**Powered vacuum lifter for glass: a crane attachment**

**Who needs it, and why**
- Glazing crews pick panes flat or upright, turn them, and set them into façades. Slings and hand-held cups can't control a heavy pane.
- We need a battery-powered vacuum lifter that hangs from a crane, with powered tilt and endless powered rotation.

**Load and panes**
- Payload is 800 kg, on panes from 2.7 × 1.5 m upward.
- It also lifts small panes, down to 1.2 × 0.9 m, up to 200 kg.

**Handling**
- The pane can be held anywhere from plumb (within 5°) to level (within 2°). The full travel takes no more than 60 s.
- A quarter turn takes no more than 20 s, with the full load's centre up to 50 mm off the axis.
- One operator steers from beside the pane.

**Safety**
- On dry, clean glass it holds twice the payload at every tilt (EN 13155).
- After any single leak it still holds 1.5 times the payload.
- If power fails, an alarm sounds and the pane stays gripped for at least 5 minutes.
- No single button press or electrical fault may release a pane.

**Size, mass and interface**
- Depth, square to an upright pane, is no more than 600 mm, to work behind scaffolding.
- Own mass is no more than 210 kg, because it comes off the crane's capacity.
- It hangs on the crane's 25 mm pin.

**Duty and environment**
- 20 panes on one charge, recharged overnight from 230 V.
- Outdoor building sites, standing in rain.

**Volume**
- 60 a year.

## Design

**How many pads, and how many circuits**

The payload weighs 800 × 9.81 = 7,850 N. Upright, only friction holds it. Tilted with the glass facing down, part of the weight also pulls the pane off. With a friction of 0.6 on dry glass, the worst angle is about 31° from upright, where the demand is √(1 + 0.6²) = 1.17 times the upright one.

A 300 mm pad pressed onto its ribs seals on about 283 mm. At an alarm level of −70 kPa it pulls 0.0629 m² × 70 kPa = 4.4 kN. Eight pads then hold 8 × 4.4 × 0.6 / (7.85 × 1.17) = 2.3 times the payload at the worst angle. Six would hold 1.7 and miss the factor of two.

With two circuits, one leak would leave four pads and a factor of 1.15. With four circuits of two opposite pads, six remain and hold 1.7. I take four, each with its own tank, valve, filter and gauge.

**Small panes: arms that come off**

Four pads sit on the centre frame and span 1,046 × 750 mm. Four more sit on arms at 30° and bring the span to 2,404 × 1,362 mm. A fixed frame of that size would stick out 600 mm past a small pane on each side, so the arms plug into sockets and are held by ball lock pins. Self-closing couplings keep the unused circuits tight. With 200 kg on the inner four and one circuit lost, two pads still hold 2.3 times the load.

An arm is a 45 × 45 × 3 mm S355 tube that holds its pad's centre 772 mm from the socket's mouth. With six pads gripping, each carries about 1,310 N. That gives 1.01 kN m on a section of 6.1 cm³, or about 165 MPa, and about as much at the lock pin's hole just inside.

**Sharing the load between stiff and soft pads**

The arm bends about 5 mm per kN, and play in its socket adds some 6 mm at the pad. The inner pads hang on crossbars welded into the frame, so rigidly mounted they would take most of a flat pane. Each therefore hangs on four coil springs of 19 N/mm, which yield 13 mm under 1 kN. They close solid after about 24 mm, and the pad is then simply carried rigidly.

All pads also slide 10 mm on shoulder screws, against a light spring and a rubber buffer, so that they seat one after another.

**Turning without end**

Endless rotation rules out hoses looped from the mast to the frame. A four-passage rotary union sits in the bore of a slewing ring. The pane's face lies about 150 mm from the ring, so an upright load puts 7.85 × 0.15 = 1.2 kN m on a bearing rated at 5 kN m.

A load 50 mm off centre asks 390 N m. A 24 V, 200 W motor with two worm stages gives 120 N m. A 17-tooth pinion on an 81-tooth gear raises this to 120 × 0.95 × 81/17 = 540 N m, and 150 N m remain for friction. The speed is 6.3°/s. The worms lock themselves, so there is no separate brake.

The pinion's bearing sits right behind its teeth. A recess in the head plate centres the ring, and dowels locate gear and gearbox, so backlash needs no setting.

**Tipping 800 kg**

The tilt hinge lies 237 mm from the glass. Held plumb, the load asks 7,850 × 0.237 = 1,860 N m, and frame and pads, some 80 kg at 0.17 m, add about 130. A gear motor like the rotation's would need another 17:1 at the hinge. A 16 kN linear actuator on a 174 mm crank does it directly:

- **Upright:** the lever is 144 mm, for 2,300 N m.
- **At the −2° end:** the lever is 141 mm, for 2,250 N m.
- **At the flat end:** the lever is only 55 mm, for 880 N m, but the load's centre is then about 82 mm from the hinge and asks 640 N m.

The lead screw is self-locking. The stroke of 255 mm at 6 mm/s takes 42 s.

**Where to hang it**

The crane's line has to pass clear of the turning arms, so the suspension pin stands 225 mm from the glass. A full load swings under that pin. With the pin right above the cabinet, 839 mm over the axis, the mast would lean atan(225/839) = 15°. Even a tilt that takes back 5° would leave the pane at about 10°.

A counterweight could cure this. Within the 600 mm depth it would sit at most 375 mm behind the pin and weigh 800 × 225/375 = 480 kg. Even one that only brings the pane within 5° would weigh at least 100 kg, and the mass limit forbids both. So the mast is long instead: its pin stands 2,000 mm above the axis, and it leans only atan(225/2,000) = 6.4°. The tilt ends at −2°, where so long a mast still clears the turning arms, and the pane keeps 4.4°. The hinge can't move further from the glass to allow more, since the tilt has no torque to spare.

The length costs 1.2 m of headroom and some 9 kg of mast tube. Level with the actuator's upper pin, the load's line passes 152 mm from the tube's middle. That puts 7,850 × 0.152 = 1.2 kN m on a section of 16 cm³, or about 75 MPa. At the flat end the tilt runs to 98°, which more than makes up for the mast leaning back.

**Cabinet, vacuum and release**

The cabinet hangs on the mast above the gear motor, with two 12 V, 35 Ah batteries low down behind the cover. Two twin-head pumps serve four one-litre tanks through check valves and keep them between −75 and −80 kPa. The valves are open to the tanks without power, so a dead battery leaves the pads gripping.

Vacuum switches on the pads' side sound the alarm without the controller, from a 9 V cell if need be. The release relay needs the pendant's key, a guarded button on the cabinet and the controller together, and both stop buttons lie in the same loop.

Hoses and the motor cable run down the mast and pass the hinge in free loops. Most leads that cross the cabinet are tied behind a carrier that arches over the actuator. The roof is closed round the mast with rubber, and the panels lie on sealing tape.

**Making sixty a year**

This volume suits laser, press brake, saw, lathe and mill.

- **Frame, head and mast:** S355 plate and tube, welded. The slewing ring's seats and the dowel holes are machined after welding, because the heat pulls the plates. Pivot holes are reamed in line.
- **Sockets:** a folded channel and a lid, welded over a mandrel so that the bore fits the arm.
- **Gear and pinion:** C45 and 42CrMo4, hobbed and induction hardened.
- **The tilt's three pivot pins:** toughened 42CrMo4, kept from turning by a welded block, with castle nut and split pin.
- **Cabinet:** 1.5 and 2 mm DC01, folded and riveted.
- **Pad rubber:** EPDM moulded onto an aluminium disc. At 480 a year it is the only piece with a mould.

Actuator, gear motor, slewing ring, union, pumps, valves and all electrics but the logic board are bought.

**Assembly and service**

Gear and slewing ring go on the welded frame first, then the head with union and pinion, then the gear motor. The mast gets its actuator and cabinet, and the cabinet is filled through its open front. The mast is then lowered between the head's cheeks and pinned. Arms and pads follow, then hoses and panels. The batteries come out once the grip bar's plate, the cover and their straps are off.

**Check against the brief**

- **Twice the payload at every tilt:** to be tested. The sum gives 2.3 if all pads share evenly, but upright the inner pads take more than their share, since their springs yield only square to the glass. At a friction of 0.5 it is only just 2.0. The inner pads' real share has to be worked out before release, from the arms' bending and play. If they would slip first, the sockets need a closer fit or the arms a stiffer tube.
- **1.5 times after one leak:** to be tested, 1.7 with even sharing. A proof load has to confirm both.
- **Pane sizes:** met, with spans of 2,404 × 1,362 and 1,046 × 750 mm.
- **Plumb within 5°:** met by calculation, 4.4° with a full load. A pane 50 mm thick would keep 5.1° by itself, but the lifter's own 174 kg hang nearly under the pin, some 1.7 m down. They hold the lean to atan(800 × 250/(800 × 2,000 + 174 × 1,700)) = 6.0°, and 4.0° remain.
- **Level within 2°:** to be tested. I expect level at about 92° with a full load, inside the travel.
- **Tilt time:** 42 s of the 60 allowed, met. Torque is the weak spot: a pane 50 mm thick, held plumb, asks 2,190 of the 2,250 N m at the −2° end. That leaves out friction in the pivots, which I still have to calculate; if it needs more than the last 60 N m, the actuator must be a stronger one. Flat, a full load 50 mm off centre asks up to 7,850 × 0.11 = 860 N m, and the frame's share brings this to about 910. At about 93°, where such a pane lies level, the lever is 74 mm and gives 1,180, but the last degrees to 98° give only 880 and are out of reach for such a load.
- **Quarter turn, 50 mm off centre:** met by calculation, 14 s against 20, with up to 69 mm possible before friction.
- **Grip and alarm after power loss:** to be tested, since the 5 minutes depend on leakage.
- **No release by one press or fault:** to be tested. The release loop is laid out for it, and fault tests have to prove it.
- **20 panes a charge:** about 0.7 Ah each (two tilts of 42 s at 17 A, turning, pumping), so 14 of 35 Ah. To be tested. The 4 A charger puts 14 Ah back in about 4 hours, well within a night.
- **Depth:** 519 mm over the handles, below the 600 mm limit, met.
- **Mass:** estimated at 174 kg. A tally by assembly comes nearer 196 kg. Both are under 210, but the higher one by only 14 kg, so this isn't shown until the masses of all pieces are added up. Then it is to be weighed.
- **Crane pin:** 26 mm eyes, met.
- **Rain:** to be tested. The floor keeps an open slot for the actuator. If spray reaches the electrics through it, it needs a rubber skirt, which isn't in the model yet.
- **Steering from beside the pane:** met, with a pendant on a 3 m coiled lead.
- **60 a year:** met with the processes above.

design.py (build123d, millimetres) builds the pieces and their assembly, and ends with product, the parts list, where each made piece names the folder of its shop programs. Its other words: bodies: what moves as one, the first standing still; joins: how the copies of a body hold; joints: a tree, each at 0 in the pose drawn; flexible: thin and springy; stops: copies that meet at the end of a range; loops: pins that close a linkage; couples: gears, screws, belts and cables; springs: their two ends; cables: drawn only; order: each copy with the way it comes from, and how far; show: about six seconds of the product at work; stands: false if it is held, hung or bolted down; mounted: what a wall, door or bench holds; set: formed after fitting; carries: the load of its use; yearly: how many are made in a year; spec: the ratings, loads, sizes and flows of such a product; drives: what moves each axis; tools: tool points with their payload; unit: two parts of one bought reducer or screw. Part 1 of 5:

FILE: design.py
"""Eight-pad vacuum glass lifter: four vacuum circuits, powered tilt and endless powered rotation, 800 kg."""

from functools import cache
from math import acos, atan2, cos, degrees, hypot, pi, radians, sin, sqrt, tan

from build123d import *

# Places are (x to the right, height over the rotation axis, depth from the glass toward the operator).

PITCH = {3: 0.5, 4: 0.7, 5: 0.8, 6: 1, 8: 1.25, 10: 1.5, 12: 1.75}  # ISO 261 coarse threads
CLEAR = {3: 3.4, 4: 4.5, 5: 5.5, 6: 6.6, 8: 9, 10: 11, 12: 13.5}  # ISO 273 clearance holes
PORT_D, PORT_PITCH, PORT_CORE = 9.73, 0.907, 8.8  # ISO 228 G1/8 vacuum ports
PORT_STUD = 6
HOSE_D, GAUGE_HOSE_D = 8, 4
EDGE = 0.5  # lead-in chamfers
SIDE_PLAY = 0.5  # on each side of an eye in a welded and coated fork
PRESS = 0.03  # by which a dowel's or key's seat is tight, and a dowel's other hole is free
RIVET_NUT_HOLE, RIVET_NUT_HEAD = 7, 1  # M5 flat-head rivet nuts in the tubes

# Suction pad
OUTER_PAD, INNER_PAD = (1052, 531), (373, 225)
PAD_D, PAD_BACK_D, PAD_SEAL_D, PAD_FACE_D = 300, 262, 290, 276
AXIS_HEIGHT = OUTER_PAD[1] + PAD_D / 2
PAD_LIP, PAD_FACE, PAD_BACK = 1.5, 6.5, 20  # depths
PAD_RIB_RADII, PAD_RIB_W, PAD_RIB_H, PAD_CHANNELS, PAD_CHANNEL_W = (25, 45, 80, 100, 120), 10, 3.5, 6, 8
DISC_D, DISC_T, DISC_DEPTH = 244, 6, 9.5
HUB_D, HUB_H = 150, 22
HUB_TOP = DISC_DEPTH + HUB_H
SEAT_D, SEAT_DEPTH = 34, 11  # spring seat
PAD_PORT, SCREEN_D, SCREEN_GRIP = 62, 16, 0.5
GUIDE_AT, GUIDE_D, GUIDE_LENGTH, GUIDE_HOLE = (18, 39), 10, 25, 10.5  # ISO 7379 shoulder screws; the holes let the pad lean
GUIDE_THREAD, GUIDE_STUD, GUIDE_TAPPED, GUIDE_DRILLED = 8, 13, 15, 17.5
WASHER_8, GUIDE_SEAT_D = (8.4, 16, 1.6), 16.5  # ISO 7089; a hardened one lies sunk in the hub under each shoulder
LOAD_SPRING_WIRE, LOAD_SPRING_D, LOAD_SPRING_COILS = 2.6, 16, 10  # under the inner pads' screw heads
LOAD_SPRING_LENGTH, LOAD_SPRING_FREE = 55, 55.5  # as fitted, four of them balance the pad spring
HOLDER_SIZE, HOLDER_T, HOLDER_R = (56, 98), 6, 8
HOLDER_DEPTH = HUB_TOP + GUIDE_LENGTH - HOLDER_T
FLOAT = 10
SPRING_WIRE, SPRING_D, SPRING_COILS, SPRING_FREE = 2.5, 32, 3, 40
SPRING_FITTED = HOLDER_DEPTH - HUB_TOP + SEAT_DEPTH
BUFFER_D, BUFFER_H, BUFFER_STUD = 25, SPRING_FITTED - FLOAT, 10
SADDLE_T, SADDLE_LENGTH, SADDLE_H, SADDLE_R, SADDLE_PLAY = 4, 42, 44, 5, 1.5
SADDLE_DEPTH = HOLDER_DEPTH + HOLDER_T
LOCK_D, LOCK_HOLE, LOCK_BALLS, LOCK_PASSAGE = 10, 10.2, 10.9, 11  # the balls catch behind saddle or socket
SHORT_GRIP, LONG_GRIP = 55, 60  # of the ball lock pins
ELBOW_H, ELBOW_REACH, INNER_ELBOW_TURN = 9, 18, 45
INNER_HOSE_DEPTH = 134  # clears the long guide screws' heads with the pad pushed in

# Arms and centre frame; stations along an arm count inward from its pad
ARM_ANGLE, ARM_DEPTH = 30, 85
ARM, ARM_TIP, ARM_END, ARM_NOSE = 45, 35, 920, 6  # EN 10305-5 precision tube, within 0.3
TUBE_WALL, TUBE_R = 3, 6
SPARE_STATION, SOCKET_MOUTH, LOCK_STATION, STRUT_STATION = 375, 772, 800, 885
EYELET_STATIONS, EYELET_DEPTH, EYELET_REACH, EYELET_STUD = (250, 550), 97, 12, 12
SOCKET, SOCKET_LID_W = 52, 49  # a folded channel and its lid, welded on a mandrel to 46.0 to 46.2 inside
SPINE, SPINE_HEIGHT, DRAIN_D = 50, 62, 6  # the spine joins the sockets behind the plate
CROSSBAR, CROSSBAR_LENGTH = 50, 792
BRACE, SIDE_TUBE_X, VENT_D = 40, 280, 4
SIDE_TUBE_T, SIDE_TUBE_R = 20, 5  # flat, so that the hoses pass behind it
FRAME_FRONT = ARM_DEPTH + SOCKET / 2
PLATE_SIZE, PLATE_T, PLATE_R, NOTCH = (528, 486), 8, 10, (296, 24)
GEAR_SEAT, GEAR_SEAT_SINK, WELD_STOCK = (170, 334), 1, 2  # the slewing ring's seats are milled into centre plate and head plate after welding
HOLD_DOWN_AT = (62, 18)  # holes that hold the frame on the mill
COUPLING_X, COUPLING_T, COUPLING_PLATE, COUPLING_PLATE_DEPTHS = 308, 4, 122, (38, 111)
COUPLING_AT = ((48, 83), (48, 51), (28, 67))  # height and depth: inner pad, outer pad, spare
COUPLING_D, COUPLING_HOLE, COUPLING_FLATS, COUPLING_NOSE, COUPLING_TAIL = 14, 14.3, 17, 25, 12
COUPLING_SCREW_AT, SPACER_D = 20, 10
ARM_COS, ARM_SIN, ARM_TAN = cos(radians(ARM_ANGLE)), sin(radians(ARM_ANGLE)), tan(radians(ARM_ANGLE))
MITRE_STATION = (OUTER_PAD[1] - SPINE_HEIGHT) / ARM_SIN
SPINE_HALF = OUTER_PAD[0] - MITRE_STATION * ARM_COS
SIDE_TUBE_HALF = OUTER_PAD[1] - (OUTER_PAD[0] - SIDE_TUBE_X) * ARM_TAN - SOCKET / 2 / ARM_COS
STRUT_LENGTH = (INNER_PAD[1] - CROSSBAR / 2 - OUTER_PAD[1] + STRUT_STATION * ARM_SIN) / ARM_COS - SOCKET / 2
BRACE_DEPTH, SIDE_TUBE_DEPTH = FRAME_FRONT - BRACE / 2, FRAME_FRONT - SIDE_TUBE_T / 2
SPACER_LENGTH = COUPLING_X - SIDE_TUBE_X - BRACE / 2 - RIVET_NUT_HEAD

# Rotation: gear, slewing ring and rotary union
MODULE, GEAR_TEETH, PINION_TEETH, PRESSURE_ANGLE, BACKLASH = 4, 81, 17, 20, 0.15
GEAR_FILLET, PINION_FILLET = 1.2, 1.8  # at the roots, as the hob leaves them
GEAR_T, GEAR_BORE, GEAR_WINDOWS, GEAR_WINDOW_R, GEAR_WINDOW_W, GEAR_WINDOW_ARC = 19, 176, 6, 131, 26, 38
GEAR_DEPTH = FRAME_FRONT + PLATE_T - GEAR_SEAT_SINK
PINION_DROP = MODULE * (GEAR_TEETH + PINION_TEETH) / 2
RING_BORE, RING_RACE, RING_D, RING_H, RING_STEP, RING_BALL, RING_SINK = 176, 234, 288, 26, 4, 12, 9
INNER_CIRCLE, INNER_SCREWS, INNER_START, DOWEL_D, DOWEL_LENGTH = 200, 12, 15, 8, 32
RING_DOWEL_DEPTH, DOWEL_SLOT = 10, 1  # what goes onto two dowels has a hole for one, and for the other a slot, so much longer than wide
RING_DEPTH = GEAR_DEPTH + GEAR_T
UNION_D, UNION_SHAFT, UNION_SPIGOT, UNION_GAP = 80, 40, 50, 3
UNION_BLOCK, UNION_BACK, UNION_SLOT, UNION_STUB = (50, 56), 66, (82, 57.2), 12  # the slot lets the union find its own centre
UNION_SCREW_AT = (14, 31)
UNION_INLET_X, UNION_INLET_HEIGHTS, UNION_NOSE = 9, (3, -13), 6
UNION_OUTLETS = ((18, 94), (18, 76), (0, 94), (-18, 94), (-18, 76), (0, 76))  # height and depth, on each side

# Tilt head
OUTER_CIRCLE, OUTER_SCREWS = 268, 24
HEAD_R, HEAD_TAIL_R, HEAD_T, PILOT_D = 180, 54, 12, RING_D + 0.05  # a recess centres the outer race, and so sets the gears' distance
HEAD_WEB = HEAD_T - WELD_STOCK
HEAD_DEPTH = RING_DEPTH + RING_H + RING_STEP
HEAD_BACK, HEAD_FRONT = HEAD_DEPTH - WELD_STOCK, HEAD_DEPTH + HEAD_WEB
SPARE_HOLE_AT, SPARE_HOLE_D = (79, 15), 4
HINGE = (60, 237)  # height and depth
ROD_PIN = (-23, 390)
TILT_RANGE = (-2, 98)  # past upright and past flat, against the lean of the hanging mast
CHEEK_GAP, CHEEK_T, CHEEK_TOP, CHEEK_BOTTOM, CHEEK_NOSE_R, CHEEK_SHOULDER, CHEEK_CORNER_R = 68, 8, 120, -113, 28, 40, 20
CHEEK_WINDOW, CHEEK_WINDOW_D, CHEEK_GROMMET, CHEEK_GROMMET_D = (-18, 290), 64, (-26, 204), 24
WEB_LENGTH, WEB_T, WEB_INSET = 145, 3, 3  # closes the cheeks along their lower edges
RIB_HEIGHTS, RIB_LENGTH, RIB_H, RIB_TOE, RIB_T = (27, -54), 74, 50, 6, 10
GUARD_T, GUARD_GAP, GUARD_BACK, GUARD_FRONT, GUARD_SEAM = 1.5, 0.3, 122, 174, 0.5
GREASE_HOLE, GREASE_DEPTH = 9, RING_DEPTH + (RING_H + RING_STEP) / 2  # passes a needle nozzle to the slewing ring's nipple, but no finger
CLIP_ANGLES, CLIP_W, CLIP_T, CLIP_SCREW_R, CLIP_INNER_R, CLIP_LEG = (0, 60, 120, 180), 14, 2, 172, 165, 24

# Rotation drive; its own heights count from the pinion, its depths from the adapter's face
ADAPTER_T, ADAPTER_R, ADAPTER_EAR_R, ADAPTER_EARS = 6, 48, 8, ((70, 11), (60, -1))
ADAPTER_DOWEL_AT, ADAPTER_DOWEL_LENGTH = (46, 18), 16
ADAPTER_BORE, BOX_SPIGOT = 50, 3  # H8, on the worm box's spigot
DRIVE_DEPTH = HEAD_FRONT + ADAPTER_T
BOX_W, BOX_BOTTOM, BOX_TOP, BOX_T, BOX_CIRCLE = 107, -54, 80, 80, 70
WORM_HEIGHT, WORM_D, WHEEL_D, WHEEL_W, WHEEL_HUB, MIDDLE_SHAFT = 46, 22, 69, 20, 40, 14
ANGLE_BOX_X, ANGLE_BOX_W, ANGLE_OFFSET, FIRST_WORM_D, FIRST_WHEEL_D = -108, 46, 22, 16, 27
MOTOR_D, MOTOR_BOTTOM, MOTOR_TOP, MOTOR_CAP, MOTOR_SHAFT = 76, 82, 230, 34, 10
BRUSH_HEIGHT, BRUSH_D, MOTOR_GLAND_REACH, MOTOR_GLAND_DROP = 208, 18, 50, 12
MOTOR_DEPTH = BOX_T / 2 + ANGLE_OFFSET
FIRST_RATIO, SECOND_RATIO, MOTOR_RPM, BOX_TORQUES, MESH_EFFICIENCY = 15, 40, 3000, (120, 155), 0.95  # rated and peak N m
PINION_W, PINION_NECK, PINION_SHAFT, PINION_SHAFT_LENGTH, PINION_TAPPED, PINION_DRILLED = 20, 32, 25, 78, 20, 24
PINION_DEPTH, PINION_BLEND = FRAME_FRONT + PLATE_T + 2, 2
PINION_SHOULDER = PINION_W + 2 * PINION_BLEND
BEARING_D, BEARING_W, BEARING_RINGS, BEARING_GRIP = 52, 15, (33.6, 44), 0.01  # 6205, right behind the pinion's teeth
BEARING_DEPTH = PINION_DEPTH + PINION_SHOULDER
BEARING_SEAT = BEARING_W + 1  # the worm wheel locates the shaft, and the bearing floats in its seat
HOUSING_D, HOUSING_HOLE, HOUSING_BORE = 64, 64.3, 46
HOUSING_LENGTH, PINION_SPACER_LENGTH = HEAD_FRONT - 1 - BEARING_DEPTH, DRIVE_DEPTH - BEARING_DEPTH - BEARING_W
KEY_W, KEY_H, KEY_LENGTH, KEY_SINK = 8, 7, 50, 4  # DIN 6885 A 8 x 7
END_WASHER_D, END_WASHER_T = 52, 4
LOCK_WASHER_8 = (8.4, 13, 0.8)  # DIN 9250

# Mast, actuator and suspension
MAST_W, MAST_D, MAST_WALL, MAST_R, MAST_FOOT, MAST_TOP, MAST_BACK = 40, 70, 5, 8, 30, 1951, 197
HINGE_D, HINGE_THREAD, HINGE_HUB_D, HINGE_HUB_LENGTH = 25, 20, 40, 60
BUSH_D, BUSH_LENGTH, BUSH_PRESS, BUSH_BORE = 30, 22, 0.05, HINGE_D + 0.04  # the press closes the bore again
BUSH_FLANGE = (CHEEK_GAP - HINGE_HUB_LENGTH) / 2 - SIDE_PLAY
PIN_D, PIN_THREAD, PIN_PITCH, PIN_HEAD, PIN_HEAD_RIM, PIN_RELIEF, PIN_PLAY = 20, 16, 1.5, 5, 6, 3, 0.05
PIN_FLATS = {PIN_D: 24, HINGE_D: 30}  # on the heads, for a spanner and for the keeper
CASTLE_NUTS = {PIN_THREAD: (24, 13, 7), HINGE_THREAD: (30, 16, 10)}  # DIN 979: flats, height, and height under the slots
CASTLE_SLOT, SPLIT_HOLE, SPLIT_D, PIN_TIP = 4.5, 4, 3.7, 2  # ISO 1234 split pin 4
KEEPER_SIZE, KEEPER_GAP = (10, 30), 0.3  # welded beside each head, so that the pin can't turn
ROD_D, ROD_EYE_D, ROD_EYE_W, ROD_LENGTH, ROD_SPACER_D, ROD_PLAY = 26, 54, 30, 385, 40, 0.2
ROD_SPACER_LENGTH = (CHEEK_GAP - ROD_EYE_W) / 2 - SIDE_PLAY
ANCHOR = (715, 315)  # the actuator's upper pin
LUG_T, LUG_R, LUG_HEIGHT, LUG_LAP = 8, 24, 86, 50
ACTUATOR_TUBE, ACTUATOR_LENGTH, ACTUATOR_EYE_D, ACTUATOR_GEARS = 50, 455, 44, (45, 110)
ACTUATOR_MOTOR_D, ACTUATOR_MOTOR_OFFSET, ACTUATOR_MOTOR_END = 60, 57, 240
ACTUATOR_KN, ACTUATOR_SPEED = (16, 18), 6  # rated and at the current limit; mm a second
ACTUATOR_LEAN = degrees(atan2(ROD_PIN[1] - ANCHOR[1], ANCHOR[0] - ROD_PIN[0]))
CRANK, CRANK_ANGLE = hypot(ROD_PIN[0] - HINGE[0], ROD_PIN[1] - HINGE[1]), degrees(atan2(ROD_PIN[0] - HINGE[0], ROD_PIN[1] - HINGE[1]))
TILT_LEVER = CRANK * cos(radians(CRANK_ANGLE - ACTUATOR_LEAN))
EXTENDED, AS_DRAWN, RETRACTED = (hypot(ANCHOR[0] - HINGE[0] - CRANK * sin(radians(CRANK_ANGLE + tilt)), ANCHOR[1] - HINGE[1] - CRANK * cos(radians(CRANK_ANGLE + tilt)))
                                 for tilt in (TILT_RANGE[0], 0, TILT_RANGE[1]))
STROKE = EXTENDED - RETRACTED
MAST_MIDDLE, MAST_FRONT = MAST_BACK + MAST_D / 2, MAST_BACK + MAST_D
BRACKET_SIZE, BRACKET_T, BRACKET_HEIGHTS, BRACKET_SCREW_X = (240, 40), 8, (260, 725), 100
DROP_X, DROP_DEPTHS, DROP_FORWARD = 27, (241, 251, 261), 21  # hoses and the motor's cable come down beside the mast, and forward past the hub
HOSE_GUIDE, HOSE_GUIDE_HEIGHT, HOSE_GUIDE_BACK, HOSE_GUIDE_SCREWS, HOSE_GUIDE_SEAT = (66, 16, 13), 275, 203, (211, 227), 8  # above the cheeks' sweep
CAP_W, CAP_T, CAP_DEPTHS = 54, 10, (185, 279)
HANGER = (2000, 225)  # so high that a full load hangs within 5 degrees of plumb
HANGER_T, HANGER_R, HANGER_CROWN, HANGER_FOOT, SWING = 15, 36, 45, (191, 273), 9
FORK_GAP, FORK_T, FORK_R, FORK_EYE, FORK_EYE_D = 44, 8, 34, 92, 26  # eye for a 25 mm crane pin
TIE_AT, TIE_R, TIE_TUBE_D = (7, 80), 20, 30  # from the suspension pin
HANGER_PIN_HEAD, HANGER_PIN_HEAD_D, HANGER_PIN_TIP, HANGER_SPACER_D, LYNCH_D, LYNCH_HOLE = 12, 28, 14, 36, 4.5, 4.8
HANGER_FLAT, HANGER_PLAY = 8.5, 0.25  # a flat keeps the suspension pin from turning in the fork
HANGER_SPACER_LENGTH = (FORK_GAP - HANGER_T) / 2 - SIDE_PLAY
FORK_W = FORK_GAP + 2 * FORK_T
WASHER_16, WASHER_20 = (17, 30, 3), (21, 37, 3)  # ISO 7089
LYNCH_AT = FORK_W + WASHER_20[2] + LYNCH_HOLE / 2 + 2 * SIDE_PLAY

# Cabinet
CABINET_W, CABINET_BOTTOM, CABINET_TOP, CABINET_FRONT = 570, 195, 785, 460
SHEET, RETURN = 1.5, 22
CABINET_H, CABINET_MIDDLE = CABINET_TOP - CABINET_BOTTOM, (CABINET_TOP + CABINET_BOTTOM) / 2
INSIDE_BACK = MAST_BACK - BRACKET_T
CABINET_BACK, COVER_BACK, INSIDE_W = INSIDE_BACK - SHEET, CABINET_FRONT - SHEET, CABINET_W - 2 * SHEET
SEAL_T, SEAL_W = 1, 20  # behind cover and gauge panel
RETURN_FRONT = COVER_BACK - SEAL_T
PAN_T, PAN_SIDE, PAN_RIM, PAN_FRONT_W, PAN_CORNER, PAN_GAP = 2, 48, 26, 520, 8, 0.5
PAN_D = RETURN_FRONT - INSIDE_BACK
FLOOR_TOP = CABINET_BOTTOM + PAN_T
FLOOR_SLOT, ROOF_SLOT = (130, 422), (56, 281)  # width and how deep they reach
COLLAR_W, COLLAR_FRONT, COLLAR_T = 42, 295, 4  # each half of the rubber collar round the mast
RIVET_D, RIVET_HOLE, RIVET_RISE, RIVET_DEPTHS, RIVET_X = 4, 4.1, 16, (225, 300), (140, 240)
SEAM, SEAM_GAP, COVER_R = 681, 0.5, 2
COVER_SCREW_X, COVER_SCREW_HEIGHTS, RIM_SCREW_X, RIM_SCREW_IN = 275, (227, 663, 763), 82, 11
CLINCH_4, CLINCH_5 = (5.4, 7.9, 2), (6.4, 8.7, 2)  # hole, body and height of self-clinching nuts
WELD_5, WELD_8 = (7, 9, 4), (10.5, 14, 6.5)  # hole, flats and height of DIN 929 weld nuts
GAUGE_X, GAUGE_HEIGHT, GAUGE_D, GAUGE_BEZEL, GAUGE_DIAL, GAUGE_REAR = (-180, -64, 64, 180), 725, 48, 5, 40, 40
GAUGE_TICKS, GAUGE_SWEEP = 11, 270
STRAP_W, STRAP_TOP, STRAP_FOOT_W, STRAP_T, STRAP_BOLT_X, STRAP_BOLT_HEIGHTS = 112, 376, 100, 6, 35, (214, 258, 362)
GRIP_D, GRIP_WALL, GRIP_LENGTH, GRIP_HEIGHT, GRIP_LAP, GRIP_CAP = 18, 2, 376, 163, 7, 2
HANDLE_D, HANDLE_WALL, HANDLE_X, HANDLE_HEIGHTS, HANDLE_R, HANDLE_LEG = 20, 1.5, 301, (221, 763), 40, 120
BLOCK_SIZE, BLOCK_DEPTH, BLOCK_PILOT, BLOCK_SINK = (33, 42, 50), 342, 3, 30
BLOCK_SCREW_OFFSET, BLOCK_SCREW_DEPTHS, BLOCK_TAPPED, BLOCK_DRILLED = 13, (11, 35), 9, 11.5
HANDLE_END = BLOCK_DEPTH + BLOCK_SIZE[2] - BLOCK_PILOT
SMALL_THREAD, LARGE_THREAD, WALL_PLAY, FITTING_BODY = 22, 42, 0.5, 35  # IEC 60947 22.5 mm panel holes
WALL_FITTINGS = {  # side, height, depth, thread
    "left lamp": (-1, 722, 410, SMALL_THREAD), "isolator": (-1, 668, 405, LARGE_THREAD), "stop": (-1, 718, 245, SMALL_THREAD),
    "inlet": (-1, 438, 405, SMALL_THREAD), "breaker": (-1, 395, 405, SMALL_THREAD), "breather": (-1, 309, 410, SMALL_THREAD),
    "right lamp": (1, 722, 410, SMALL_THREAD), "sounder": (1, 585, 410, SMALL_THREAD), "meter": (1, 432, 410, SMALL_THREAD),
    "gland": (1, 402, 270, SMALL_THREAD), "release": (1, 718, 245, SMALL_THREAD)}
EARTH_STUD, EARTH_STUD_D, EARTH_STUD_LENGTH, LUG_STACK = (500, 405), 5, 12, 1  # in the left wall
PENDANT_X, PENDANT_HEIGHTS, PENDANT_DEPTH, PENDANT_SIZE, PENDANT_KEYS = 321, (375, 646), 345, (48, 60), 7
STUD_X, STUD_NECK, STUD_HEAD, STUD_RISE, STUD_T = 333, 10, 20, 12, 5
HOOK_SIZE, HOOK_BOTTOM, HOOK_PLAY, HOOK_LIP, HOOK_SCREWS, HOOK_PILOT = (60, 57, 32), 652, 0.4, 2, (28, 47), 3.4
HOOK_FLARE, HOOK_FUNNEL = 3, 6  # the mouth widens by so much all round, over this length
LEAD_D, COIL_R, COIL_PITCH, COIL_TOP, COIL_BOTTOM, LEAD_X, LEAD_GLAND = 5, 7, 8, 345, 85, (335, 323), 360

# Inside the cabinet
BATTERY_SIZE, BATTERY_X, BATTERY_DEPTH, POLE_AT, POLE_D, POLE_H = (195, 130, 155), 163.5, 376, (76, 45), 16, 10  # right behind the cover
BELT_W, BELT_T, BELT_SLOT = 25, 1.2, (28, 4)
PUMP_X, PUMP_DEPTH, PUMP_SCREW_AT, PUMP_FOOT, PUMP_PORT_X, PUMP_PORT_H, PUMP_PLUG_H = 156, 240, (78, 24), 13, 55, 112, 84
PUMP_STUD = (4, 25)
TANK_D, TANK_WALL, TANK_BOTTOM, TANK_LENGTH, TANK_X, TANK_PITCH = 80, 1.5, 450, 220, 145, 96
END_T, END_LENGTH, END_W, END_FLANGE, END_SCREW_X, END_SCREW_RISE = 3, 186, 101, 26, 75, 17
BOSS_D, BOSS_COLLAR, BOSS_LENGTH, BOSS_PLAY = 15, 18, 8, 0.3
TANK_DEPTH, TANK_TOP = INSIDE_BACK + END_W / 2, TANK_BOTTOM + TANK_LENGTH
CHECK_LENGTH, FITTING_H = 48, 20
TRAY_X, TRAY_HEIGHTS, TRAY_T, TRAY_R = (45, 260), (422, 698), 2, 5
TRAY_DEPTH = INSIDE_BACK + END_W
TRAY_FRONT = TRAY_DEPTH + TRAY_T
MANIFOLD_AT, MANIFOLD_SIZE, STATION_X, MANIFOLD_SCREW_Y = (213, 625), (90, 90, 25), 22.5, 35
VALVE_Y, VALVE_PORTS, VALVE_PORT_D, VALVE_SCREW_AT, VALVE_BASE, VALVE_H = -10, 9, 4, (11, 15), 18, 60
VALVE_TAPPED, VALVE_DRILLED, PORT_TAPPED, PORT_OVERRUN = 9, 11.5, 8, 4
SWITCH_Y, SWITCH_H = 27, 45
FILTER_HEAD, FILTER_OFFSET, FILTER_OUTLET, FILTER_LENGTH = 36, 7, 17, 95
BRANCH, BRANCH_LENGTH, BRANCH_GAUGE, BRANCH_SWITCH = 18, 70, 8, 42
MANIFOLD_FRONT = TRAY_FRONT + MANIFOLD_SIZE[2]
BOARD_AT, BOARD_SIZE, BOARD_T, BOARD_R, BOARD_SCREW_AT, BOARD_HOLE = (-105, 602), (114, 156), 1.6, 3, (52, 73), 3.2
STANDOFF_D, STANDOFF_LENGTH = 4.2, 10
BOARD_DEPTH = TRAY_DEPTH + STANDOFF_LENGTH
BOARD_SOCKETS = {  # keyed plugs round the board's rim
    "supply": (-34, -70), "left pump": (-8, -70), "right pump": (14, -70), "contactor": (36, -70),
    "left lamp": (-49, 60), "stop": (-49, 48), "switch 1": (-49, 36), "switch 2": (-49, 24), "valve 1": (-49, 12), "valve 2": (-49, -12),
    "alarm 1": (-49, -24), "alarm 2": (-49, -36),
    "right lamp": (49, 60), "release": (49, 48), "switch 3": (49, 36), "switch 4": (49, 24), "valve 3": (49, 12), "valve 4": (49, -12),
    "alarm 3": (49, -24), "alarm 4": (49, -36), "sounder": (49, -48), "meter": (49, -60),
    "tilt driver": (-32, 71), "rotation driver": (-14, 71), "pendant": (20, 71)}
UNITS = {  # on the trays: place, body, and the distance between their two screws along x or y
    "charger": ((-105, 485), (96, 64, 42), (108, 0)), "tilt driver": ((77, 618), (54, 72, 32), (0, 84)),
    "rotation driver": ((135, 618), (54, 72, 32), (0, 84)), "contactor": ((77, 505), (46, 52, 50), (0, 64)),
    "distributor": ((135, 505), (50, 64, 36), (0, 76))}
UNIT_FOOT, TERMINAL_H, TERMINAL_IN = 3, 6, 9
CARRIER_X, CARRIER_TOP, CARRIER_T, POST_LENGTH, EAR_R = (98, 134), 774, 1.5, 120, 8  # the harness is tied behind a carrier that arches over the actuator
CARRIER_W, CARRIER_DEPTH, POST_X = CARRIER_X[1] - CARRIER_X[0], TRAY_FRONT + POST_LENGTH, TANK_X - END_SCREW_X
POST_HEIGHTS = (TANK_BOTTOM - END_SCREW_RISE, TANK_TOP + END_SCREW_RISE)
LANE, LANES, BUNDLE, TIE_W, TIE_T = 7, 5, 32, 4.8, 1.2  # the leads lie side by side, five in a row
TIE_HEIGHTS, TIE_X = {-1: (450, 540, 708), 1: (450, 575, 708)}, (-45, 45)


# ---------------------------------------------------------------- Features

ON_BASE = (Align.CENTER, Align.CENTER, Align.MIN)
SIDES = (-1, 1)


def four(x, y):
    return [(x, y), (-x, y), (-x, -y), (x, -y)]


def on_circle(d, count, start=0):
    return [(d / 2 * cos(a), d / 2 * sin(a)) for a in (radians(start + k * 360 / count) for k in range(count))]


def rod(d, start, end, mode=Mode.ADD):
    """A cylinder from one point to another."""
    way = Vector(end) - Vector(start)
    with Locations(Plane(start, z_dir=way).location):
        Cylinder(d / 2, way.length, align=ON_BASE, mode=mode)


def post(d, z0, z1, at=((0, 0),), mode=Mode.ADD):
    """Upright cylinders from z0 to z1."""
    with Locations(*[(x, y, min(z0, z1)) for x, y in at]):
        Cylinder(d / 2, abs(z1 - z0), align=ON_BASE, mode=mode)


def bore(d, z0, z1, at=((0, 0),)):
    post(d, z0, z1, at, Mode.SUBTRACT)


def slab(width, height, z0, z1, r=0, at=((0, 0),), mode=Mode.ADD):
    """Upright prisms with round corners."""
    with BuildSketch(Plane.XY.offset(z0)) as plan:
        with Locations(*at):
            RectangleRounded(width, height, r) if r else Rectangle(width, height)
    extrude(plan.sketch, z1 - z0, mode=mode)


def hexagon(across, z0, z1):
    with BuildSketch(Plane.XY.offset(z0)) as plan:
        RegularPolygon(across / 2, 6, major_radius=False)
    extrude(plan.sketch, z1 - z0)


def turned(*points, mode=Mode.ADD):
    """A profile of (diameter, z) revolved about z."""
    with BuildSketch(Plane.XZ) as profile:
        with BuildLine():
            Polyline(*[(d / 2, z) for d, z in points], close=True)
        make_face()
    revolve(profile.sketch, Axis.Z, mode=mode)


def blind_thread(d, core, at, way, tapped, drilled):
    """A tapped hole with its deeper core hole."""
    rod(d, at, Vector(at) + Vector(way) * tapped, Mode.SUBTRACT)
    rod(core, at, Vector(at) + Vector(way) * drilled, Mode.SUBTRACT)


def belt(*circles):
    """The outline drawn taut round circles (x, y, r), counter-clockwise; r = 0 is a corner."""
    normals = []
    for (x0, y0, r0), (x1, y1, r1) in zip(circles, circles[1:] + circles[:1]):
        normals.append(atan2(y1 - y0, x1 - x0) - acos((r0 - r1) / hypot(x1 - x0, y1 - y0)))
    rim = lambda c, a: (c[0] + c[2] * cos(a), c[1] + c[2] * sin(a))
    with BuildSketch() as outline:
        with BuildLine():
            for k, circle in enumerate(circles):
                come, go = normals[k - 1], normals[k]
                if circle[2]:
                    ThreePointArc(rim(circle, come), rim(circle, come + (go - come) % (2 * pi) / 2), rim(circle, go))
                Line(rim(circle, go), rim(circles[(k + 1) % len(circles)], go))
        make_face()
    return outline.sketch


def flange(start, end, height, t, z=0, way=1):
    """Folds a flange of that outer height from the edge start-end of a sheet at z; the sheet lies left of the edge. Inner radius t."""
    along = Vector(end) - Vector(start)
    out = Vector(along.Y, -along.X).normalized()
    with BuildSketch(Plane((*start, z), x_dir=out, z_dir=-along * way)) as section:
        with Locations((0, 2 * t)):
            Circle(2 * t)
            Circle(t, mode=Mode.SUBTRACT)
        Rectangle(2 * t, 2 * t, align=Align.MIN, mode=Mode.INTERSECT)
        with Locations((t, 2 * t)):
            Rectangle(t, height - 2 * t, align=Align.MIN)
    extrude(section.sketch, along.length, dir=along)


def box_tube(w, h, wall, r, start, end, start_mitre=0, end_mitre=0):
    """A square or rectangular tube along x, w along y; the mitres turn its ends about z."""
    with BuildSketch(Plane.YZ.offset(start - w)) as section:
        RectangleRounded(w, h, r)
        RectangleRounded(w - 2 * wall, h - 2 * wall, r - wall, mode=Mode.SUBTRACT)
    extrude(section.sketch, end - start + 2 * w)
    for x, mitre, keep in ((start, start_mitre, Keep.TOP), (end, end_mitre, Keep.BOTTOM)):
        split(bisect_by=Plane((x, 0, 0), z_dir=(1, -tan(radians(mitre)), 0)), keep=keep)


def sleeve(d, hole, length):
    """A turned sleeve with all four edges chamfered."""
    turned((hole + 2 * EDGE, 0), (d - 2 * EDGE, 0), (d, EDGE), (d, length - EDGE), (d - 2 * EDGE, length),
           (hole + 2 * EDGE, length), (hole, length - EDGE), (hole, EDGE))


def dowel_seats(locating, clocking, depth):
    """A hole for one dowel, and for the other a slot along x, whose flanks clock the piece whatever the dowels' distance."""
    bore(DOWEL_D + PRESS, 0, depth, [locating])
    with BuildSketch() as slot:
        with Locations(clocking):
            SlotCenterToCenter(DOWEL_SLOT, DOWEL_D + PRESS)
    extrude(slot.sketch, depth, mode=Mode.SUBTRACT)


def gear_outline(teeth, blend):
    """Involute teeth, the first on +x."""
    pitch_r = MODULE * teeth / 2
    base, tip, root = pitch_r * cos(radians(PRESSURE_ANGLE)), pitch_r + MODULE, pitch_r - 1.25 * MODULE
    involute = lambda r: tan(acos(base / r)) - acos(base / r)
    half = lambda r: (pi * MODULE / 2 - BACKLASH) / (2 * pitch_r) + involute(pitch_r) - involute(max(r, base))
    polar = lambda r, a: (r * cos(a), r * sin(a))
    foot, step = root + blend, 2 * pi / teeth
    low = max(base, foot)
    radii = [low + (tip - low) * f for f in (0, 0.1, 0.3, 0.6, 1)]
    edges, gap = [], half(low) + blend / root
    for a in (k * step for k in range(teeth)):
        for side in SIDES:
            edges.append(Spline([polar(r, a + side * half(r)) for r in radii]))
            if low > foot:
                edges.append(Line(polar(foot, a + side * half(low)), polar(low, a + side * half(low))))
            edges.append(ThreePointArc(*[polar(foot - blend * sin(turn), a + side * (half(low) + blend * (1 - cos(turn)) / root)) for turn in (0, pi / 4, pi / 2)]))
        edges.append(ThreePointArc(polar(tip, a - half(tip)), polar(tip, a), polar(tip, a + half(tip))))
        edges.append(ThreePointArc(polar(root, a + gap), polar(root, a + step / 2), polar(root, a + step - gap)))
    return Face(Wire([e.edge() for e in edges]))


# ---------------------------------------------------------------- Pads and arms


@cache
def make_pad_disc():
    with BuildPart() as disc:
        turned((0, 0), (DISC_D, 0), (DISC_D, DISC_T), (HUB_D, DISC_T), (HUB_D, HUB_H - EDGE), (HUB_D - 2 * EDGE, HUB_H),
               (SEAT_D, HUB_H), (SEAT_D, HUB_H - SEAT_DEPTH), (0, HUB_H - SEAT_DEPTH))
        for x, y in four(*GUIDE_AT):
            blind_thread(GUIDE_THREAD, 6.8, (x, y, HUB_H), (0, 0, -1), GUIDE_TAPPED, GUIDE_DRILLED)
        bore(GUIDE_SEAT_D, HUB_H - WASHER_8[2], HUB_H, four(*GUIDE_AT))
        bore(PORT_D, 0, HUB_H, [(0, PAD_PORT)])
    return disc.part


@cache
def make_pad_rubber():
    with BuildPart() as pad:
        for r in PAD_RIB_RADII:  # ribs bear on the glass, channels lead the air between them
            turned((2 * r - PAD_RIB_W, PAD_FACE), (2 * r - PAD_RIB_W + PAD_RIB_H, PAD_FACE - PAD_RIB_H),
                   (2 * r + PAD_RIB_W - PAD_RIB_H, PAD_FACE - PAD_RIB_H), (2 * r + PAD_RIB_W, PAD_FACE))
        with PolarLocations(0, PAD_CHANNELS // 2, start_angle=90, angular_range=180):
            Box(PAD_D, PAD_CHANNEL_W, PAD_FACE, align=ON_BASE, mode=Mode.SUBTRACT)
        turned((0, PAD_FACE), (PAD_FACE_D, PAD_FACE), (PAD_SEAL_D, 0), (PAD_D, 0), (PAD_D, PAD_LIP), (PAD_BACK_D, PAD_BACK), (HUB_D, PAD_BACK),
               (HUB_D, DISC_DEPTH + DISC_T), (DISC_D, DISC_DEPTH + DISC_T), (DISC_D, DISC_DEPTH), (0, DISC_DEPTH))
        bore(SCREEN_D - SCREEN_GRIP, 0, DISC_DEPTH, [(0, PAD_PORT)])
    return pad.part


@cache
def make_pad_spring():
    with BuildPart() as spring:
        post(SPRING_D, 0, SPRING_FITTED)
        bore(SPRING_D - 2 * SPRING_WIRE, 0, SPRING_FITTED)
    return spring.part


@cache
def make_load_spring():
    with BuildPart() as spring:
        post(LOAD_SPRING_D, 0, LOAD_SPRING_LENGTH)
        bore(LOAD_SPRING_D - 2 * LOAD_SPRING_WIRE, 0, LOAD_SPRING_LENGTH)
    return spring.part


@cache
def make_holder_plate():
    with BuildPart() as plate:
        with BuildSketch():
            RectangleRounded(*HOLDER_SIZE, HOLDER_R)
        extrude(amount=HOLDER_T)
        with Locations(*four(*GUIDE_AT)):
            Hole(GUIDE_HOLE / 2)
        Hole(6 / 2)  # M6 for the buffer
    return plate.part


def saddle_for(tube):
    half, x, pin = (tube + SADDLE_PLAY) / 2 - SADDLE_T, SADDLE_LENGTH / 2, ARM_DEPTH - SADDLE_DEPTH
    with BuildPart() as saddle:
        slab(SADDLE_LENGTH, 2 * half, 0, SADDLE_T)
        for side in SIDES:
            flange((side * x, side * half), (-side * x, side * half), SADDLE_H, SADDLE_T)
        fillet(saddle.edges().filter_by(Axis.Y).group_by(Axis.Z)[-1], SADDLE_R)
        rod(LOCK_HOLE, (0, -tube, pin), (0, tube, pin), Mode.SUBTRACT)
        bore(8, 0, SADDLE_T)  # clears the buffer's stud
    return saddle.part


@cache
def make_arm_saddle():
    return saddle_for(ARM)


@cache
def make_crossbar_saddle():
    return saddle_for(CROSSBAR)


@cache
def make_arm():
    with BuildPart() as arm:
        box_tube(ARM, ARM, TUBE_WALL, TUBE_R, -ARM_TIP, ARM_END)
        for x in (0, SPARE_STATION, LOCK_STATION):
            rod(LOCK_PASSAGE, (x, -ARM, 0), (x, ARM, 0), Mode.SUBTRACT)
        for x in EYELET_STATIONS:
            rod(RIVET_NUT_HOLE, (x, -ARM, EYELET_DEPTH - ARM_DEPTH), (x, 0, EYELET_DEPTH - ARM_DEPTH), Mode.SUBTRACT)
    return arm.part


# ---------------------------------------------------------------- Centre frame

INNER_HOLES = on_circle(INNER_CIRCLE, INNER_SCREWS, INNER_START)
SPINE_HOLES, SPINE_HOLE_D = [(x, y - SPINE_HEIGHT) for x, y in INNER_HOLES if abs(y - SPINE_HEIGHT) < SPINE / 2], 11


@cache
def make_centre_plate():
    with BuildPart() as plate:
        with BuildSketch() as outline:
            Rectangle(*PLATE_SIZE)
            with Locations(*[(0, side * (PLATE_SIZE[1] - NOTCH[1]) / 2) for side in SIDES]):
                Rectangle(*NOTCH, mode=Mode.SUBTRACT)
            fillet(outline.vertices(), PLATE_R)
            RectangleRounded(*UNION_SLOT, 4, mode=Mode.SUBTRACT)  # keys the rotary union's shaft
        extrude(amount=PLATE_T)
        with BuildSketch(Plane.XY.offset(PLATE_T)):
            Circle(GEAR_SEAT[1] / 2)
            Circle(GEAR_SEAT[0] / 2, mode=Mode.SUBTRACT)
        extrude(amount=-GEAR_SEAT_SINK, mode=Mode.SUBTRACT)
        with Locations(*four(*HOLD_DOWN_AT)):
            Hole(CLEAR[6] / 2)
        with Locations(*INNER_HOLES):  # M8
            Hole(8 / 2)
        dowel_seats(*on_circle(INNER_CIRCLE, 2), PLATE_T)
    return plate.part


SOCKET_SHORT, SOCKET_LONG = (MITRE_STATION - SOCKET_MOUTH + y * tan(radians(ARM_ANGLE / 2)) for y in (-SOCKET / 2, SOCKET / 2 - TUBE_WALL))


@cache
def make_socket():
    """z = 0 is the outside of the channel's web; the ends of its flanges follow the spine's mitre."""
    t, y, h = TUBE_WALL, SOCKET / 2 - 2 * TUBE_WALL, SOCKET - TUBE_WALL
    with BuildPart() as socket:
        slab(SOCKET_LONG, 2 * y, 0, t, at=[(SOCKET_LONG / 2, 0)])
        flange((SOCKET_LONG, y), (0, y), h, t)
        flange((0, -y), (SOCKET_LONG, -y), h, t)
        with BuildSketch(Plane.XZ):
            Polygon((SOCKET_SHORT, 0), (SOCKET_LONG + t, 0), (SOCKET_LONG + t, h), (SOCKET_LONG, h), (SOCKET_SHORT, 2 * t), align=None)
        extrude(amount=SOCKET, both=True, mode=Mode.SUBTRACT)
        bore(LOCK_HOLE, 0, t, [(LOCK_STATION - SOCKET_MOUTH, 0)])
    return socket.part


@cache
def make_socket_lid():
    with BuildPart() as lid:
        slab(SOCKET_LONG, SOCKET_LID_W, 0, TUBE_WALL, at=[(SOCKET_LONG / 2, 0)])
        bore(LOCK_PASSAGE, 0, TUBE_WALL, [(LOCK_STATION - SOCKET_MOUTH, 0)])
    return lid.part


@cache
def make_spine():
    with BuildPart() as spine:
        box_tube(SPINE, SPINE, TUBE_WALL, TUBE_R, -SPINE_HALF, SPINE_HALF, ARM_ANGLE / 2, -ARM_ANGLE / 2)
        bore(SPINE_HOLE_D, 0, SPINE, SPINE_HOLES)  # room for the tap and the tips of the slewing ring's screws
        rod(DRAIN_D, (0, -SPINE, 0), (0, 0, 0), Mode.SUBTRACT)  # lets out the rain that runs down the upper sockets
    return spine.part


@cache
def make_side_tube():
    with BuildPart() as tube:
        box_tube(BRACE, SIDE_TUBE_T, TUBE_WALL, SIDE_TUBE_R, -SIDE_TUBE_HALF, SIDE_TUBE_HALF, -ARM_ANGLE, ARM_ANGLE)
        for side in SIDES:
            rod(RIVET_NUT_HOLE, (side * COUPLING_SCREW_AT, 0, 0), (side * COUPLING_SCREW_AT, BRACE, 0), Mode.SUBTRACT)
    return tube.part


@cache
def make_strut():
    with BuildPart() as strut:
        box_tube(BRACE, BRACE, TUBE_WALL, TUBE_R, 0, STRUT_LENGTH, 0, ARM_ANGLE)
        rod(VENT_D, (STRUT_LENGTH / 2, 0, 0), (STRUT_LENGTH / 2, BRACE, 0), Mode.SUBTRACT)  # weld vent
    return strut.part


CROSSBAR_PIN_Z = ARM_DEPTH - FRAME_FRONT + CROSSBAR / 2


@cache
def make_crossbar():
    with BuildPart() as bar:
        box_tube(CROSSBAR, CROSSBAR, TUBE_WALL, TUBE_R, -CROSSBAR_LENGTH / 2, CROSSBAR_LENGTH / 2)
        for side in SIDES:
            rod(LOCK_PASSAGE, (side * INNER_PAD[0], -CROSSBAR, CROSSBAR_PIN_Z), (side * INNER_PAD[0], CROSSBAR, CROSSBAR_PIN_Z), Mode.SUBTRACT)
    return bar.part


@cache
def make_coupling_plate():
    """x is the height, y the depth from the screws."""
    back, front = (depth - SIDE_TUBE_DEPTH for depth in COUPLING_PLATE_DEPTHS)
    with BuildPart() as plate:
        with BuildSketch():
            with Locations((0, (back + front) / 2)):
                RectangleRounded(COUPLING_PLATE, front - back, 6)
            with Locations(*[(side * height, depth - SIDE_TUBE_DEPTH) for side in SIDES for height, depth in COUPLING_AT]):
                Circle(COUPLING_HOLE / 2, mode=Mode.SUBTRACT)
            with GridLocations(2 * COUPLING_SCREW_AT, 0, 2, 1):
                Circle(CLEAR[5] / 2, mode=Mode.SUBTRACT)
        extrude(amount=COUPLING_T)
    return plate.part


@cache
def make_coupling_spacer():
    with BuildPart() as spacer:
        sleeve(SPACER_D, CLEAR[5], SPACER_LENGTH)
    return spacer.part


def gear_web():
    """What is cut out of the ring gear's blank."""
    with BuildLine() as middle:
        CenterArc((0, 0), GEAR_WINDOW_R, -GEAR_WINDOW_ARC / 2, GEAR_WINDOW_ARC)
    with BuildSketch() as web:
        Circle(GEAR_BORE / 2)
        with PolarLocations(0, GEAR_WINDOWS):
            SlotArc(middle.edge(), GEAR_WINDOW_W)
    return web.sketch


@cache
def make_ring_gear():
    teeth = gear_outline(GEAR_TEETH, GEAR_FILLET)
    with BuildPart() as gear:
        extrude(teeth, GEAR_T, dir=(0, 0, 1))
        extrude(gear_web(), GEAR_T, dir=(0, 0, 1), mode=Mode.SUBTRACT)
        with Locations(*INNER_HOLES):
            Hole(CLEAR[8] / 2)
        with PolarLocations(INNER_CIRCLE / 2, 2, 90):
            Hole((DOWEL_D - PRESS) / 2)
    return gear.part


# ---------------------------------------------------------------- Tilt head

CLIP_SCREWS = [(CLIP_SCREW_R * cos(radians(a)), CLIP_SCREW_R * sin(radians(a))) for a in CLIP_ANGLES]
EAR_SCREWS = [(side * x, y) for side in SIDES for x, y in ADAPTER_EARS]

ADAPTER_DOWELS = [(side * ADAPTER_DOWEL_AT[0], ADAPTER_DOWEL_AT[1]) for side in SIDES]
SPARE_HOLES = [(SPARE_HOLE_AT[0], side * SPARE_HOLE_AT[1]) for side in SIDES]
BOX_SCREWS = on_circle(BOX_CIRCLE, 8)
COUNTERSINK_6 = 13.5  # ISO 10642 M6


def head_outline(grow=0):
    return belt((0, 0, HEAD_R + grow), (0, -PINION_DROP, HEAD_TAIL_R + grow))


@cache
def make_head_plate():
    with BuildPart() as plate:
        extrude(head_outline(), HEAD_T)
        bore(PILOT_D, 0, WELD_STOCK)
        Hole(UNION_SPIGOT / 2)
        with Locations((0, -PINION_DROP)):
            Hole(HOUSING_HOLE / 2)
            with Locations(*EAR_SCREWS):  # M6
                Hole(6 / 2)
            with Locations(*ADAPTER_DOWELS):
                Hole((DOWEL_D - PRESS) / 2)
        with PolarLocations(OUTER_CIRCLE / 2, OUTER_SCREWS):
            Hole(CLEAR[6] / 2)
        with Locations(*four(*UNION_SCREW_AT)):
            Hole(CLEAR[5] / 2)
        with Locations(*CLIP_SCREWS):  # M5
            Hole(5 / 2)
        with Locations(*SPARE_HOLES):
            Hole(SPARE_HOLE_D / 2)
    return plate.part


@cache
def make_bearing_housing():
    with BuildPart() as housing:
        sleeve(HOUSING_D, HOUSING_BORE, HOUSING_LENGTH)
        turned((0, 0), (BEARING_D + 2 * EDGE, 0), (BEARING_D - BEARING_GRIP, EDGE), (BEARING_D - BEARING_GRIP, BEARING_SEAT), (0, BEARING_SEAT), mode=Mode.SUBTRACT)
    return housing.part


def from_hinge(height, depth):
    """A place in a side view, whose x is the depth, about the tilt hinge."""
    return depth - HINGE[1], height - HINGE[0]


CHEEK_HEEL = (CHEEK_BOTTOM + CHEEK_CORNER_R, HEAD_FRONT + CHEEK_SHOULDER)
HEEL_TO_NOSE = Vector(ROD_PIN) - Vector(CHEEK_HEEL)
WEB_SLOPE = degrees(atan2(HEEL_TO_NOSE.X, HEEL_TO_NOSE.Y) + acos((CHEEK_NOSE_R - CHEEK_CORNER_R) / HEEL_TO_NOSE.length)) - 90


@cache
def make_cheek_web():
    with BuildPart() as web:
        slab(CHEEK_GAP, WEB_LENGTH, 0, WEB_T, at=[(0, WEB_LENGTH / 2)])
    return web.part


@cache
def make_cheek():
    shoulder = CHEEK_HEEL[1]
    with BuildPart() as cheek:
        extrude(belt((*from_hinge(CHEEK_BOTTOM, HEAD_FRONT), 0), (*from_hinge(*CHEEK_HEEL), CHEEK_CORNER_R),
                     (*from_hinge(*ROD_PIN), CHEEK_NOSE_R), (*from_hinge(CHEEK_TOP - CHEEK_CORNER_R, shoulder), CHEEK_CORNER_R),
                     (*from_hinge(CHEEK_TOP, HEAD_FRONT), 0)), CHEEK_T)
        for at, d in ((HINGE, HINGE_D), (ROD_PIN, PIN_D), (CHEEK_WINDOW, CHEEK_WINDOW_D), (CHEEK_GROMMET, CHEEK_GROMMET_D)):
            with Locations(from_hinge(*at)):
                Hole(d / 2)
    return cheek.part


@cache
def make_rib():
    with BuildPart() as rib:
        with BuildSketch():  # the clipped corner clears the cheek's weld
            Polygon((RIB_TOE, 0), (RIB_LENGTH, 0), (RIB_LENGTH, RIB_TOE), (RIB_TOE, RIB_H), (0, RIB_H), (0, RIB_TOE), align=None)
        extrude(amount=RIB_T)
    return rib.part


@cache
def make_guard():
    width = GUARD_FRONT - GUARD_BACK
    with BuildPart() as guard:
        extrude(head_outline(GUARD_GAP + GUARD_T), width)
        extrude(head_outline(GUARD_GAP), width, mode=Mode.SUBTRACT)
        slab(GUARD_SEAM, HEAD_R, 0, width, at=[(0, HEAD_R)], mode=Mode.SUBTRACT)  # open seam at the top
        rod(GREASE_HOLE, (0, 0, GREASE_DEPTH - GUARD_BACK), (0, 2 * HEAD_R, GREASE_DEPTH - GUARD_BACK), Mode.SUBTRACT)
    return guard.part


@cache
def make_guard_clip():
    """x runs outward from its screw; z = 0 is its face toward the operator."""
    start, end = CLIP_INNER_R - CLIP_SCREW_R, HEAD_R + GUARD_GAP + GUARD_T - CLIP_T - CLIP_SCREW_R
    with BuildPart() as clip:
        slab(end - start, CLIP_W, 0, CLIP_T, at=[((start + end) / 2, 0)])
        flange((end, -CLIP_W / 2), (end, CLIP_W / 2), CLIP_LEG, CLIP_T)
        Hole(CLEAR[5] / 2)
    return clip.part


@cache
def make_drive_adapter():
    upper, lower = ADAPTER_EARS
    with BuildPart() as adapter:
        extrude(belt((0, 0, ADAPTER_R), (*lower, ADAPTER_EAR_R), (*upper, ADAPTER_EAR_R), (0, 0, ADAPTER_R),
                     (-upper[0], upper[1], ADAPTER_EAR_R), (-lower[0], lower[1], ADAPTER_EAR_R)), ADAPTER_T)
        Hole((ADAPTER_BORE + PRESS) / 2)
        with Locations(*EAR_SCREWS):
            Hole(CLEAR[6] / 2)
        dowel_seats(*ADAPTER_DOWELS, ADAPTER_T)  # the dowels take the torque
        with Locations(*[Location((x, y, 0), (180, 0, 0)) for x, y in BOX_SCREWS]):
            CounterSinkHole(CLEAR[6] / 2, COUNTERSINK_6 / 2, counter_sink_angle=90)
    return adapter.part


PINION_LENGTH = DRIVE_DEPTH - PINION_DEPTH + PINION_SHAFT_LENGTH
KEY_MIDDLE = PINION_LENGTH - PINION_SHAFT_LENGTH / 2
PINION_SEATS = [(PINION_SHAFT + BEARING_GRIP, PINION_SHOULDER, PINION_SHOULDER + BEARING_W), (PINION_SHAFT - 0.02, PINION_SHOULDER + BEARING_W, PINION_LENGTH - 2 * EDGE)]
PINION_PROFILE = [(PINION_NECK, PINION_W), (PINION_NECK, PINION_SHOULDER), *[(d, z) for d, *ends in PINION_SEATS for z in ends], (PINION_SHAFT - 4 * EDGE, PINION_LENGTH)]


@cache
def make_pinion_shaft():
    teeth = gear_outline(PINION_TEETH, PINION_FILLET)
    with BuildPart() as pinion:
        extrude(teeth, PINION_W, dir=(0, 0, 1))
        turned((0, PINION_W), *PINION_PROFILE, (0, PINION_LENGTH))
        fillet([e for e in pinion.edges().filter_by(GeomType.CIRCLE) if abs(e.radius - PINION_NECK / 2) + abs(e.arc_center.Z - PINION_W) < 0.01], PINION_BLEND)
        with BuildSketch(Plane.YZ.offset(PINION_SHAFT / 2 - KEY_SINK)):
            with Locations((0, KEY_MIDDLE)):
                SlotOverall(KEY_LENGTH, KEY_W - PRESS, rotation=90)
        extrude(amount=KEY_H, mode=Mode.SUBTRACT)
        blind_thread(8, 6.8, (0, 0, PINION_LENGTH), (0, 0, -1), PINION_TAPPED, PINION_DRILLED)
    return pinion.part


PINION_SPACER_BORE = PINION_SHAFT + 0.2


@cache
def make_pinion_spacer():
    with BuildPart() as spacer:
        sleeve(PINION_NECK, PINION_SPACER_BORE, PINION_SPACER_LENGTH)
    return spacer.part


@cache
def make_end_washer():
    with BuildPart() as washer:
        sleeve(END_WASHER_D, CLEAR[8], END_WASHER_T)
    return washer.part


def pin_profile(d, thread, shoulder):
    """A flat-headed pin from its head to its threaded end; its washer seats on the shoulder and spans the thread's relief."""
    head, shank, core, tip = d + 2 * PIN_HEAD_RIM, d - PIN_PLAY, thread - 1.5 * PIN_PITCH, shoulder + PIN_RELIEF + CASTLE_NUTS[thread][1] + PIN_TIP
    return [(head - 2 * EDGE, -PIN_HEAD), (head, EDGE - PIN_HEAD), (head, 0), (shank, 0), (shank, shoulder - EDGE), (shank - 2 * EDGE, shoulder),
            (core, shoulder), (core, shoulder + PIN_RELIEF), (thread, shoulder + PIN_RELIEF), (thread, tip - 1), (thread - 2, tip)]


def split_at(d, thread, shoulder):
    """How far from the head the split pin lies."""
    return shoulder + PIN_RELIEF + CASTLE_NUTS[thread][2] + CASTLE_SLOT / 2


PINS = {  # each shoulder stands clear of its fork, so that the nut doesn't draw the plates together
    "Hinge pin": (HINGE_D, HINGE_THREAD, CHEEK_GAP + 2 * CHEEK_T + SIDE_PLAY), "Rod pin": (PIN_D, PIN_THREAD, CHEEK_GAP + 2 * CHEEK_T + SIDE_PLAY),
    "Anchor pin": (PIN_D, PIN_THREAD, MAST_W + 2 * LUG_T + SIDE_PLAY)}


def pin_of(name):
    profile, flats, z = pin_profile(*PINS[name]), PIN_FLATS[PINS[name][0]], split_at(*PINS[name])
    with BuildPart() as pin:
        turned((0, profile[0][1]), *profile, (0, profile[-1][1]))
        slab(flats, 2 * flats, -PIN_HEAD, 0, at=[(side * flats, 0) for side in SIDES], mode=Mode.SUBTRACT)
        rod(SPLIT_HOLE, (0, -flats, z), (0, flats, z), Mode.SUBTRACT)
    return pin.part


@cache
def make_pin_keeper():
    with BuildPart() as keeper:
        slab(*KEEPER_SIZE, 0, PIN_HEAD, COVER_R)
    return keeper.part


@cache
def make_hinge_pin():
    return pin_of("Hinge pin")


@cache
def make_rod_pin():
    return pin_of("Rod pin")


@cache
def make_anchor_pin():
    return pin_of("Anchor pin")


@cache
def make_rod_spacer():
    with BuildPart() as spacer:
        sleeve(ROD_SPACER_D, PIN_D + ROD_PLAY, ROD_SPACER_LENGTH)
    return spacer.part


# ---------------------------------------------------------------- Mast and suspension

MAST_HOLE = HINGE_HUB_D + 0.2
MAST_TAPS = [(HOSE_GUIDE_HEIGHT - HINGE[0], depth - MAST_MIDDLE) for depth in HOSE_GUIDE_SCREWS]


@cache
def make_mast():
    """x runs up from the hinge, z along the hinge."""
    with BuildPart() as mast:
        box_tube(MAST_D, MAST_W, MAST_WALL, MAST_R, -MAST_FOOT, MAST_TOP - HINGE[0])
        with Locations((0, HINGE[1] - MAST_MIDDLE)):
            Hole(MAST_HOLE / 2)
        with Locations(*MAST_TAPS):  # M4
            Hole(4 / 2)
    return mast.part


@cache
def make_hose_guide():
    """x is the depth from its back end, z runs out from the mast."""
    length, h, t = HOSE_GUIDE
    screws = [(depth - HOSE_GUIDE_BACK, 0) for depth in HOSE_GUIDE_SCREWS]
    with BuildPart() as guide:
        slab(length, h, 0, t, COVER_R, [(length / 2, 0)])
        bore(CLEAR[4], 0, t, screws)
        bore(8, HOSE_GUIDE_SEAT, t, screws)
        for depth in DROP_DEPTHS:
            rod(HOSE_D + 0.4, (depth - HOSE_GUIDE_BACK, -h, DROP_X - MAST_W / 2), (depth - HOSE_GUIDE_BACK, h, DROP_X - MAST_W / 2), Mode.SUBTRACT)
    return guide.part


@cache
def make_hinge_hub():
    with BuildPart() as hub:
        sleeve(HINGE_HUB_D, BUSH_D, HINGE_HUB_LENGTH)
        rod(6, (0, 0, HINGE_HUB_LENGTH / 2), (0, HINGE_HUB_D, HINGE_HUB_LENGTH / 2), Mode.SUBTRACT)  # M6 for the grease nipple, reached through the mast's foot
    return hub.part


BUSH_PROFILE = [(HINGE_HUB_D, -BUSH_FLANGE), (HINGE_HUB_D, 0), (BUSH_D + BUSH_PRESS, 0), (BUSH_D + BUSH_PRESS, BUSH_LENGTH - 2 * EDGE),
                (BUSH_D - 2 * EDGE, BUSH_LENGTH)]


@cache
def make_hinge_bush():
    with BuildPart() as bush:
        turned(*BUSH_PROFILE, (BUSH_BORE, BUSH_LENGTH), (BUSH_BORE, EDGE - BUSH_FLANGE), (BUSH_BORE + 2 * EDGE, -BUSH_FLANGE))
    return bush.part


@cache
def make_anchor_lug():
    face, y = MAST_FRONT - ANCHOR[1], LUG_HEIGHT / 2
    with BuildPart() as lug:
        extrude(belt((face - LUG_LAP, -y, 0), (face, -y, 0), (0, 0, LUG_R), (face, y, 0), (face - LUG_LAP, y, 0)), LUG_T)
        Hole(PIN_D / 2)
    return lug.part


@cache
def make_mast_bracket():
    with BuildPart() as bracket:
        with BuildSketch():
            RectangleRounded(*BRACKET_SIZE, BRACKET_T)
        extrude(amount=BRACKET_T)
        with GridLocations(2 * BRACKET_SCREW_X, 0, 2, 1):  # M8
            Hole(8 / 2)
    return bracket.part
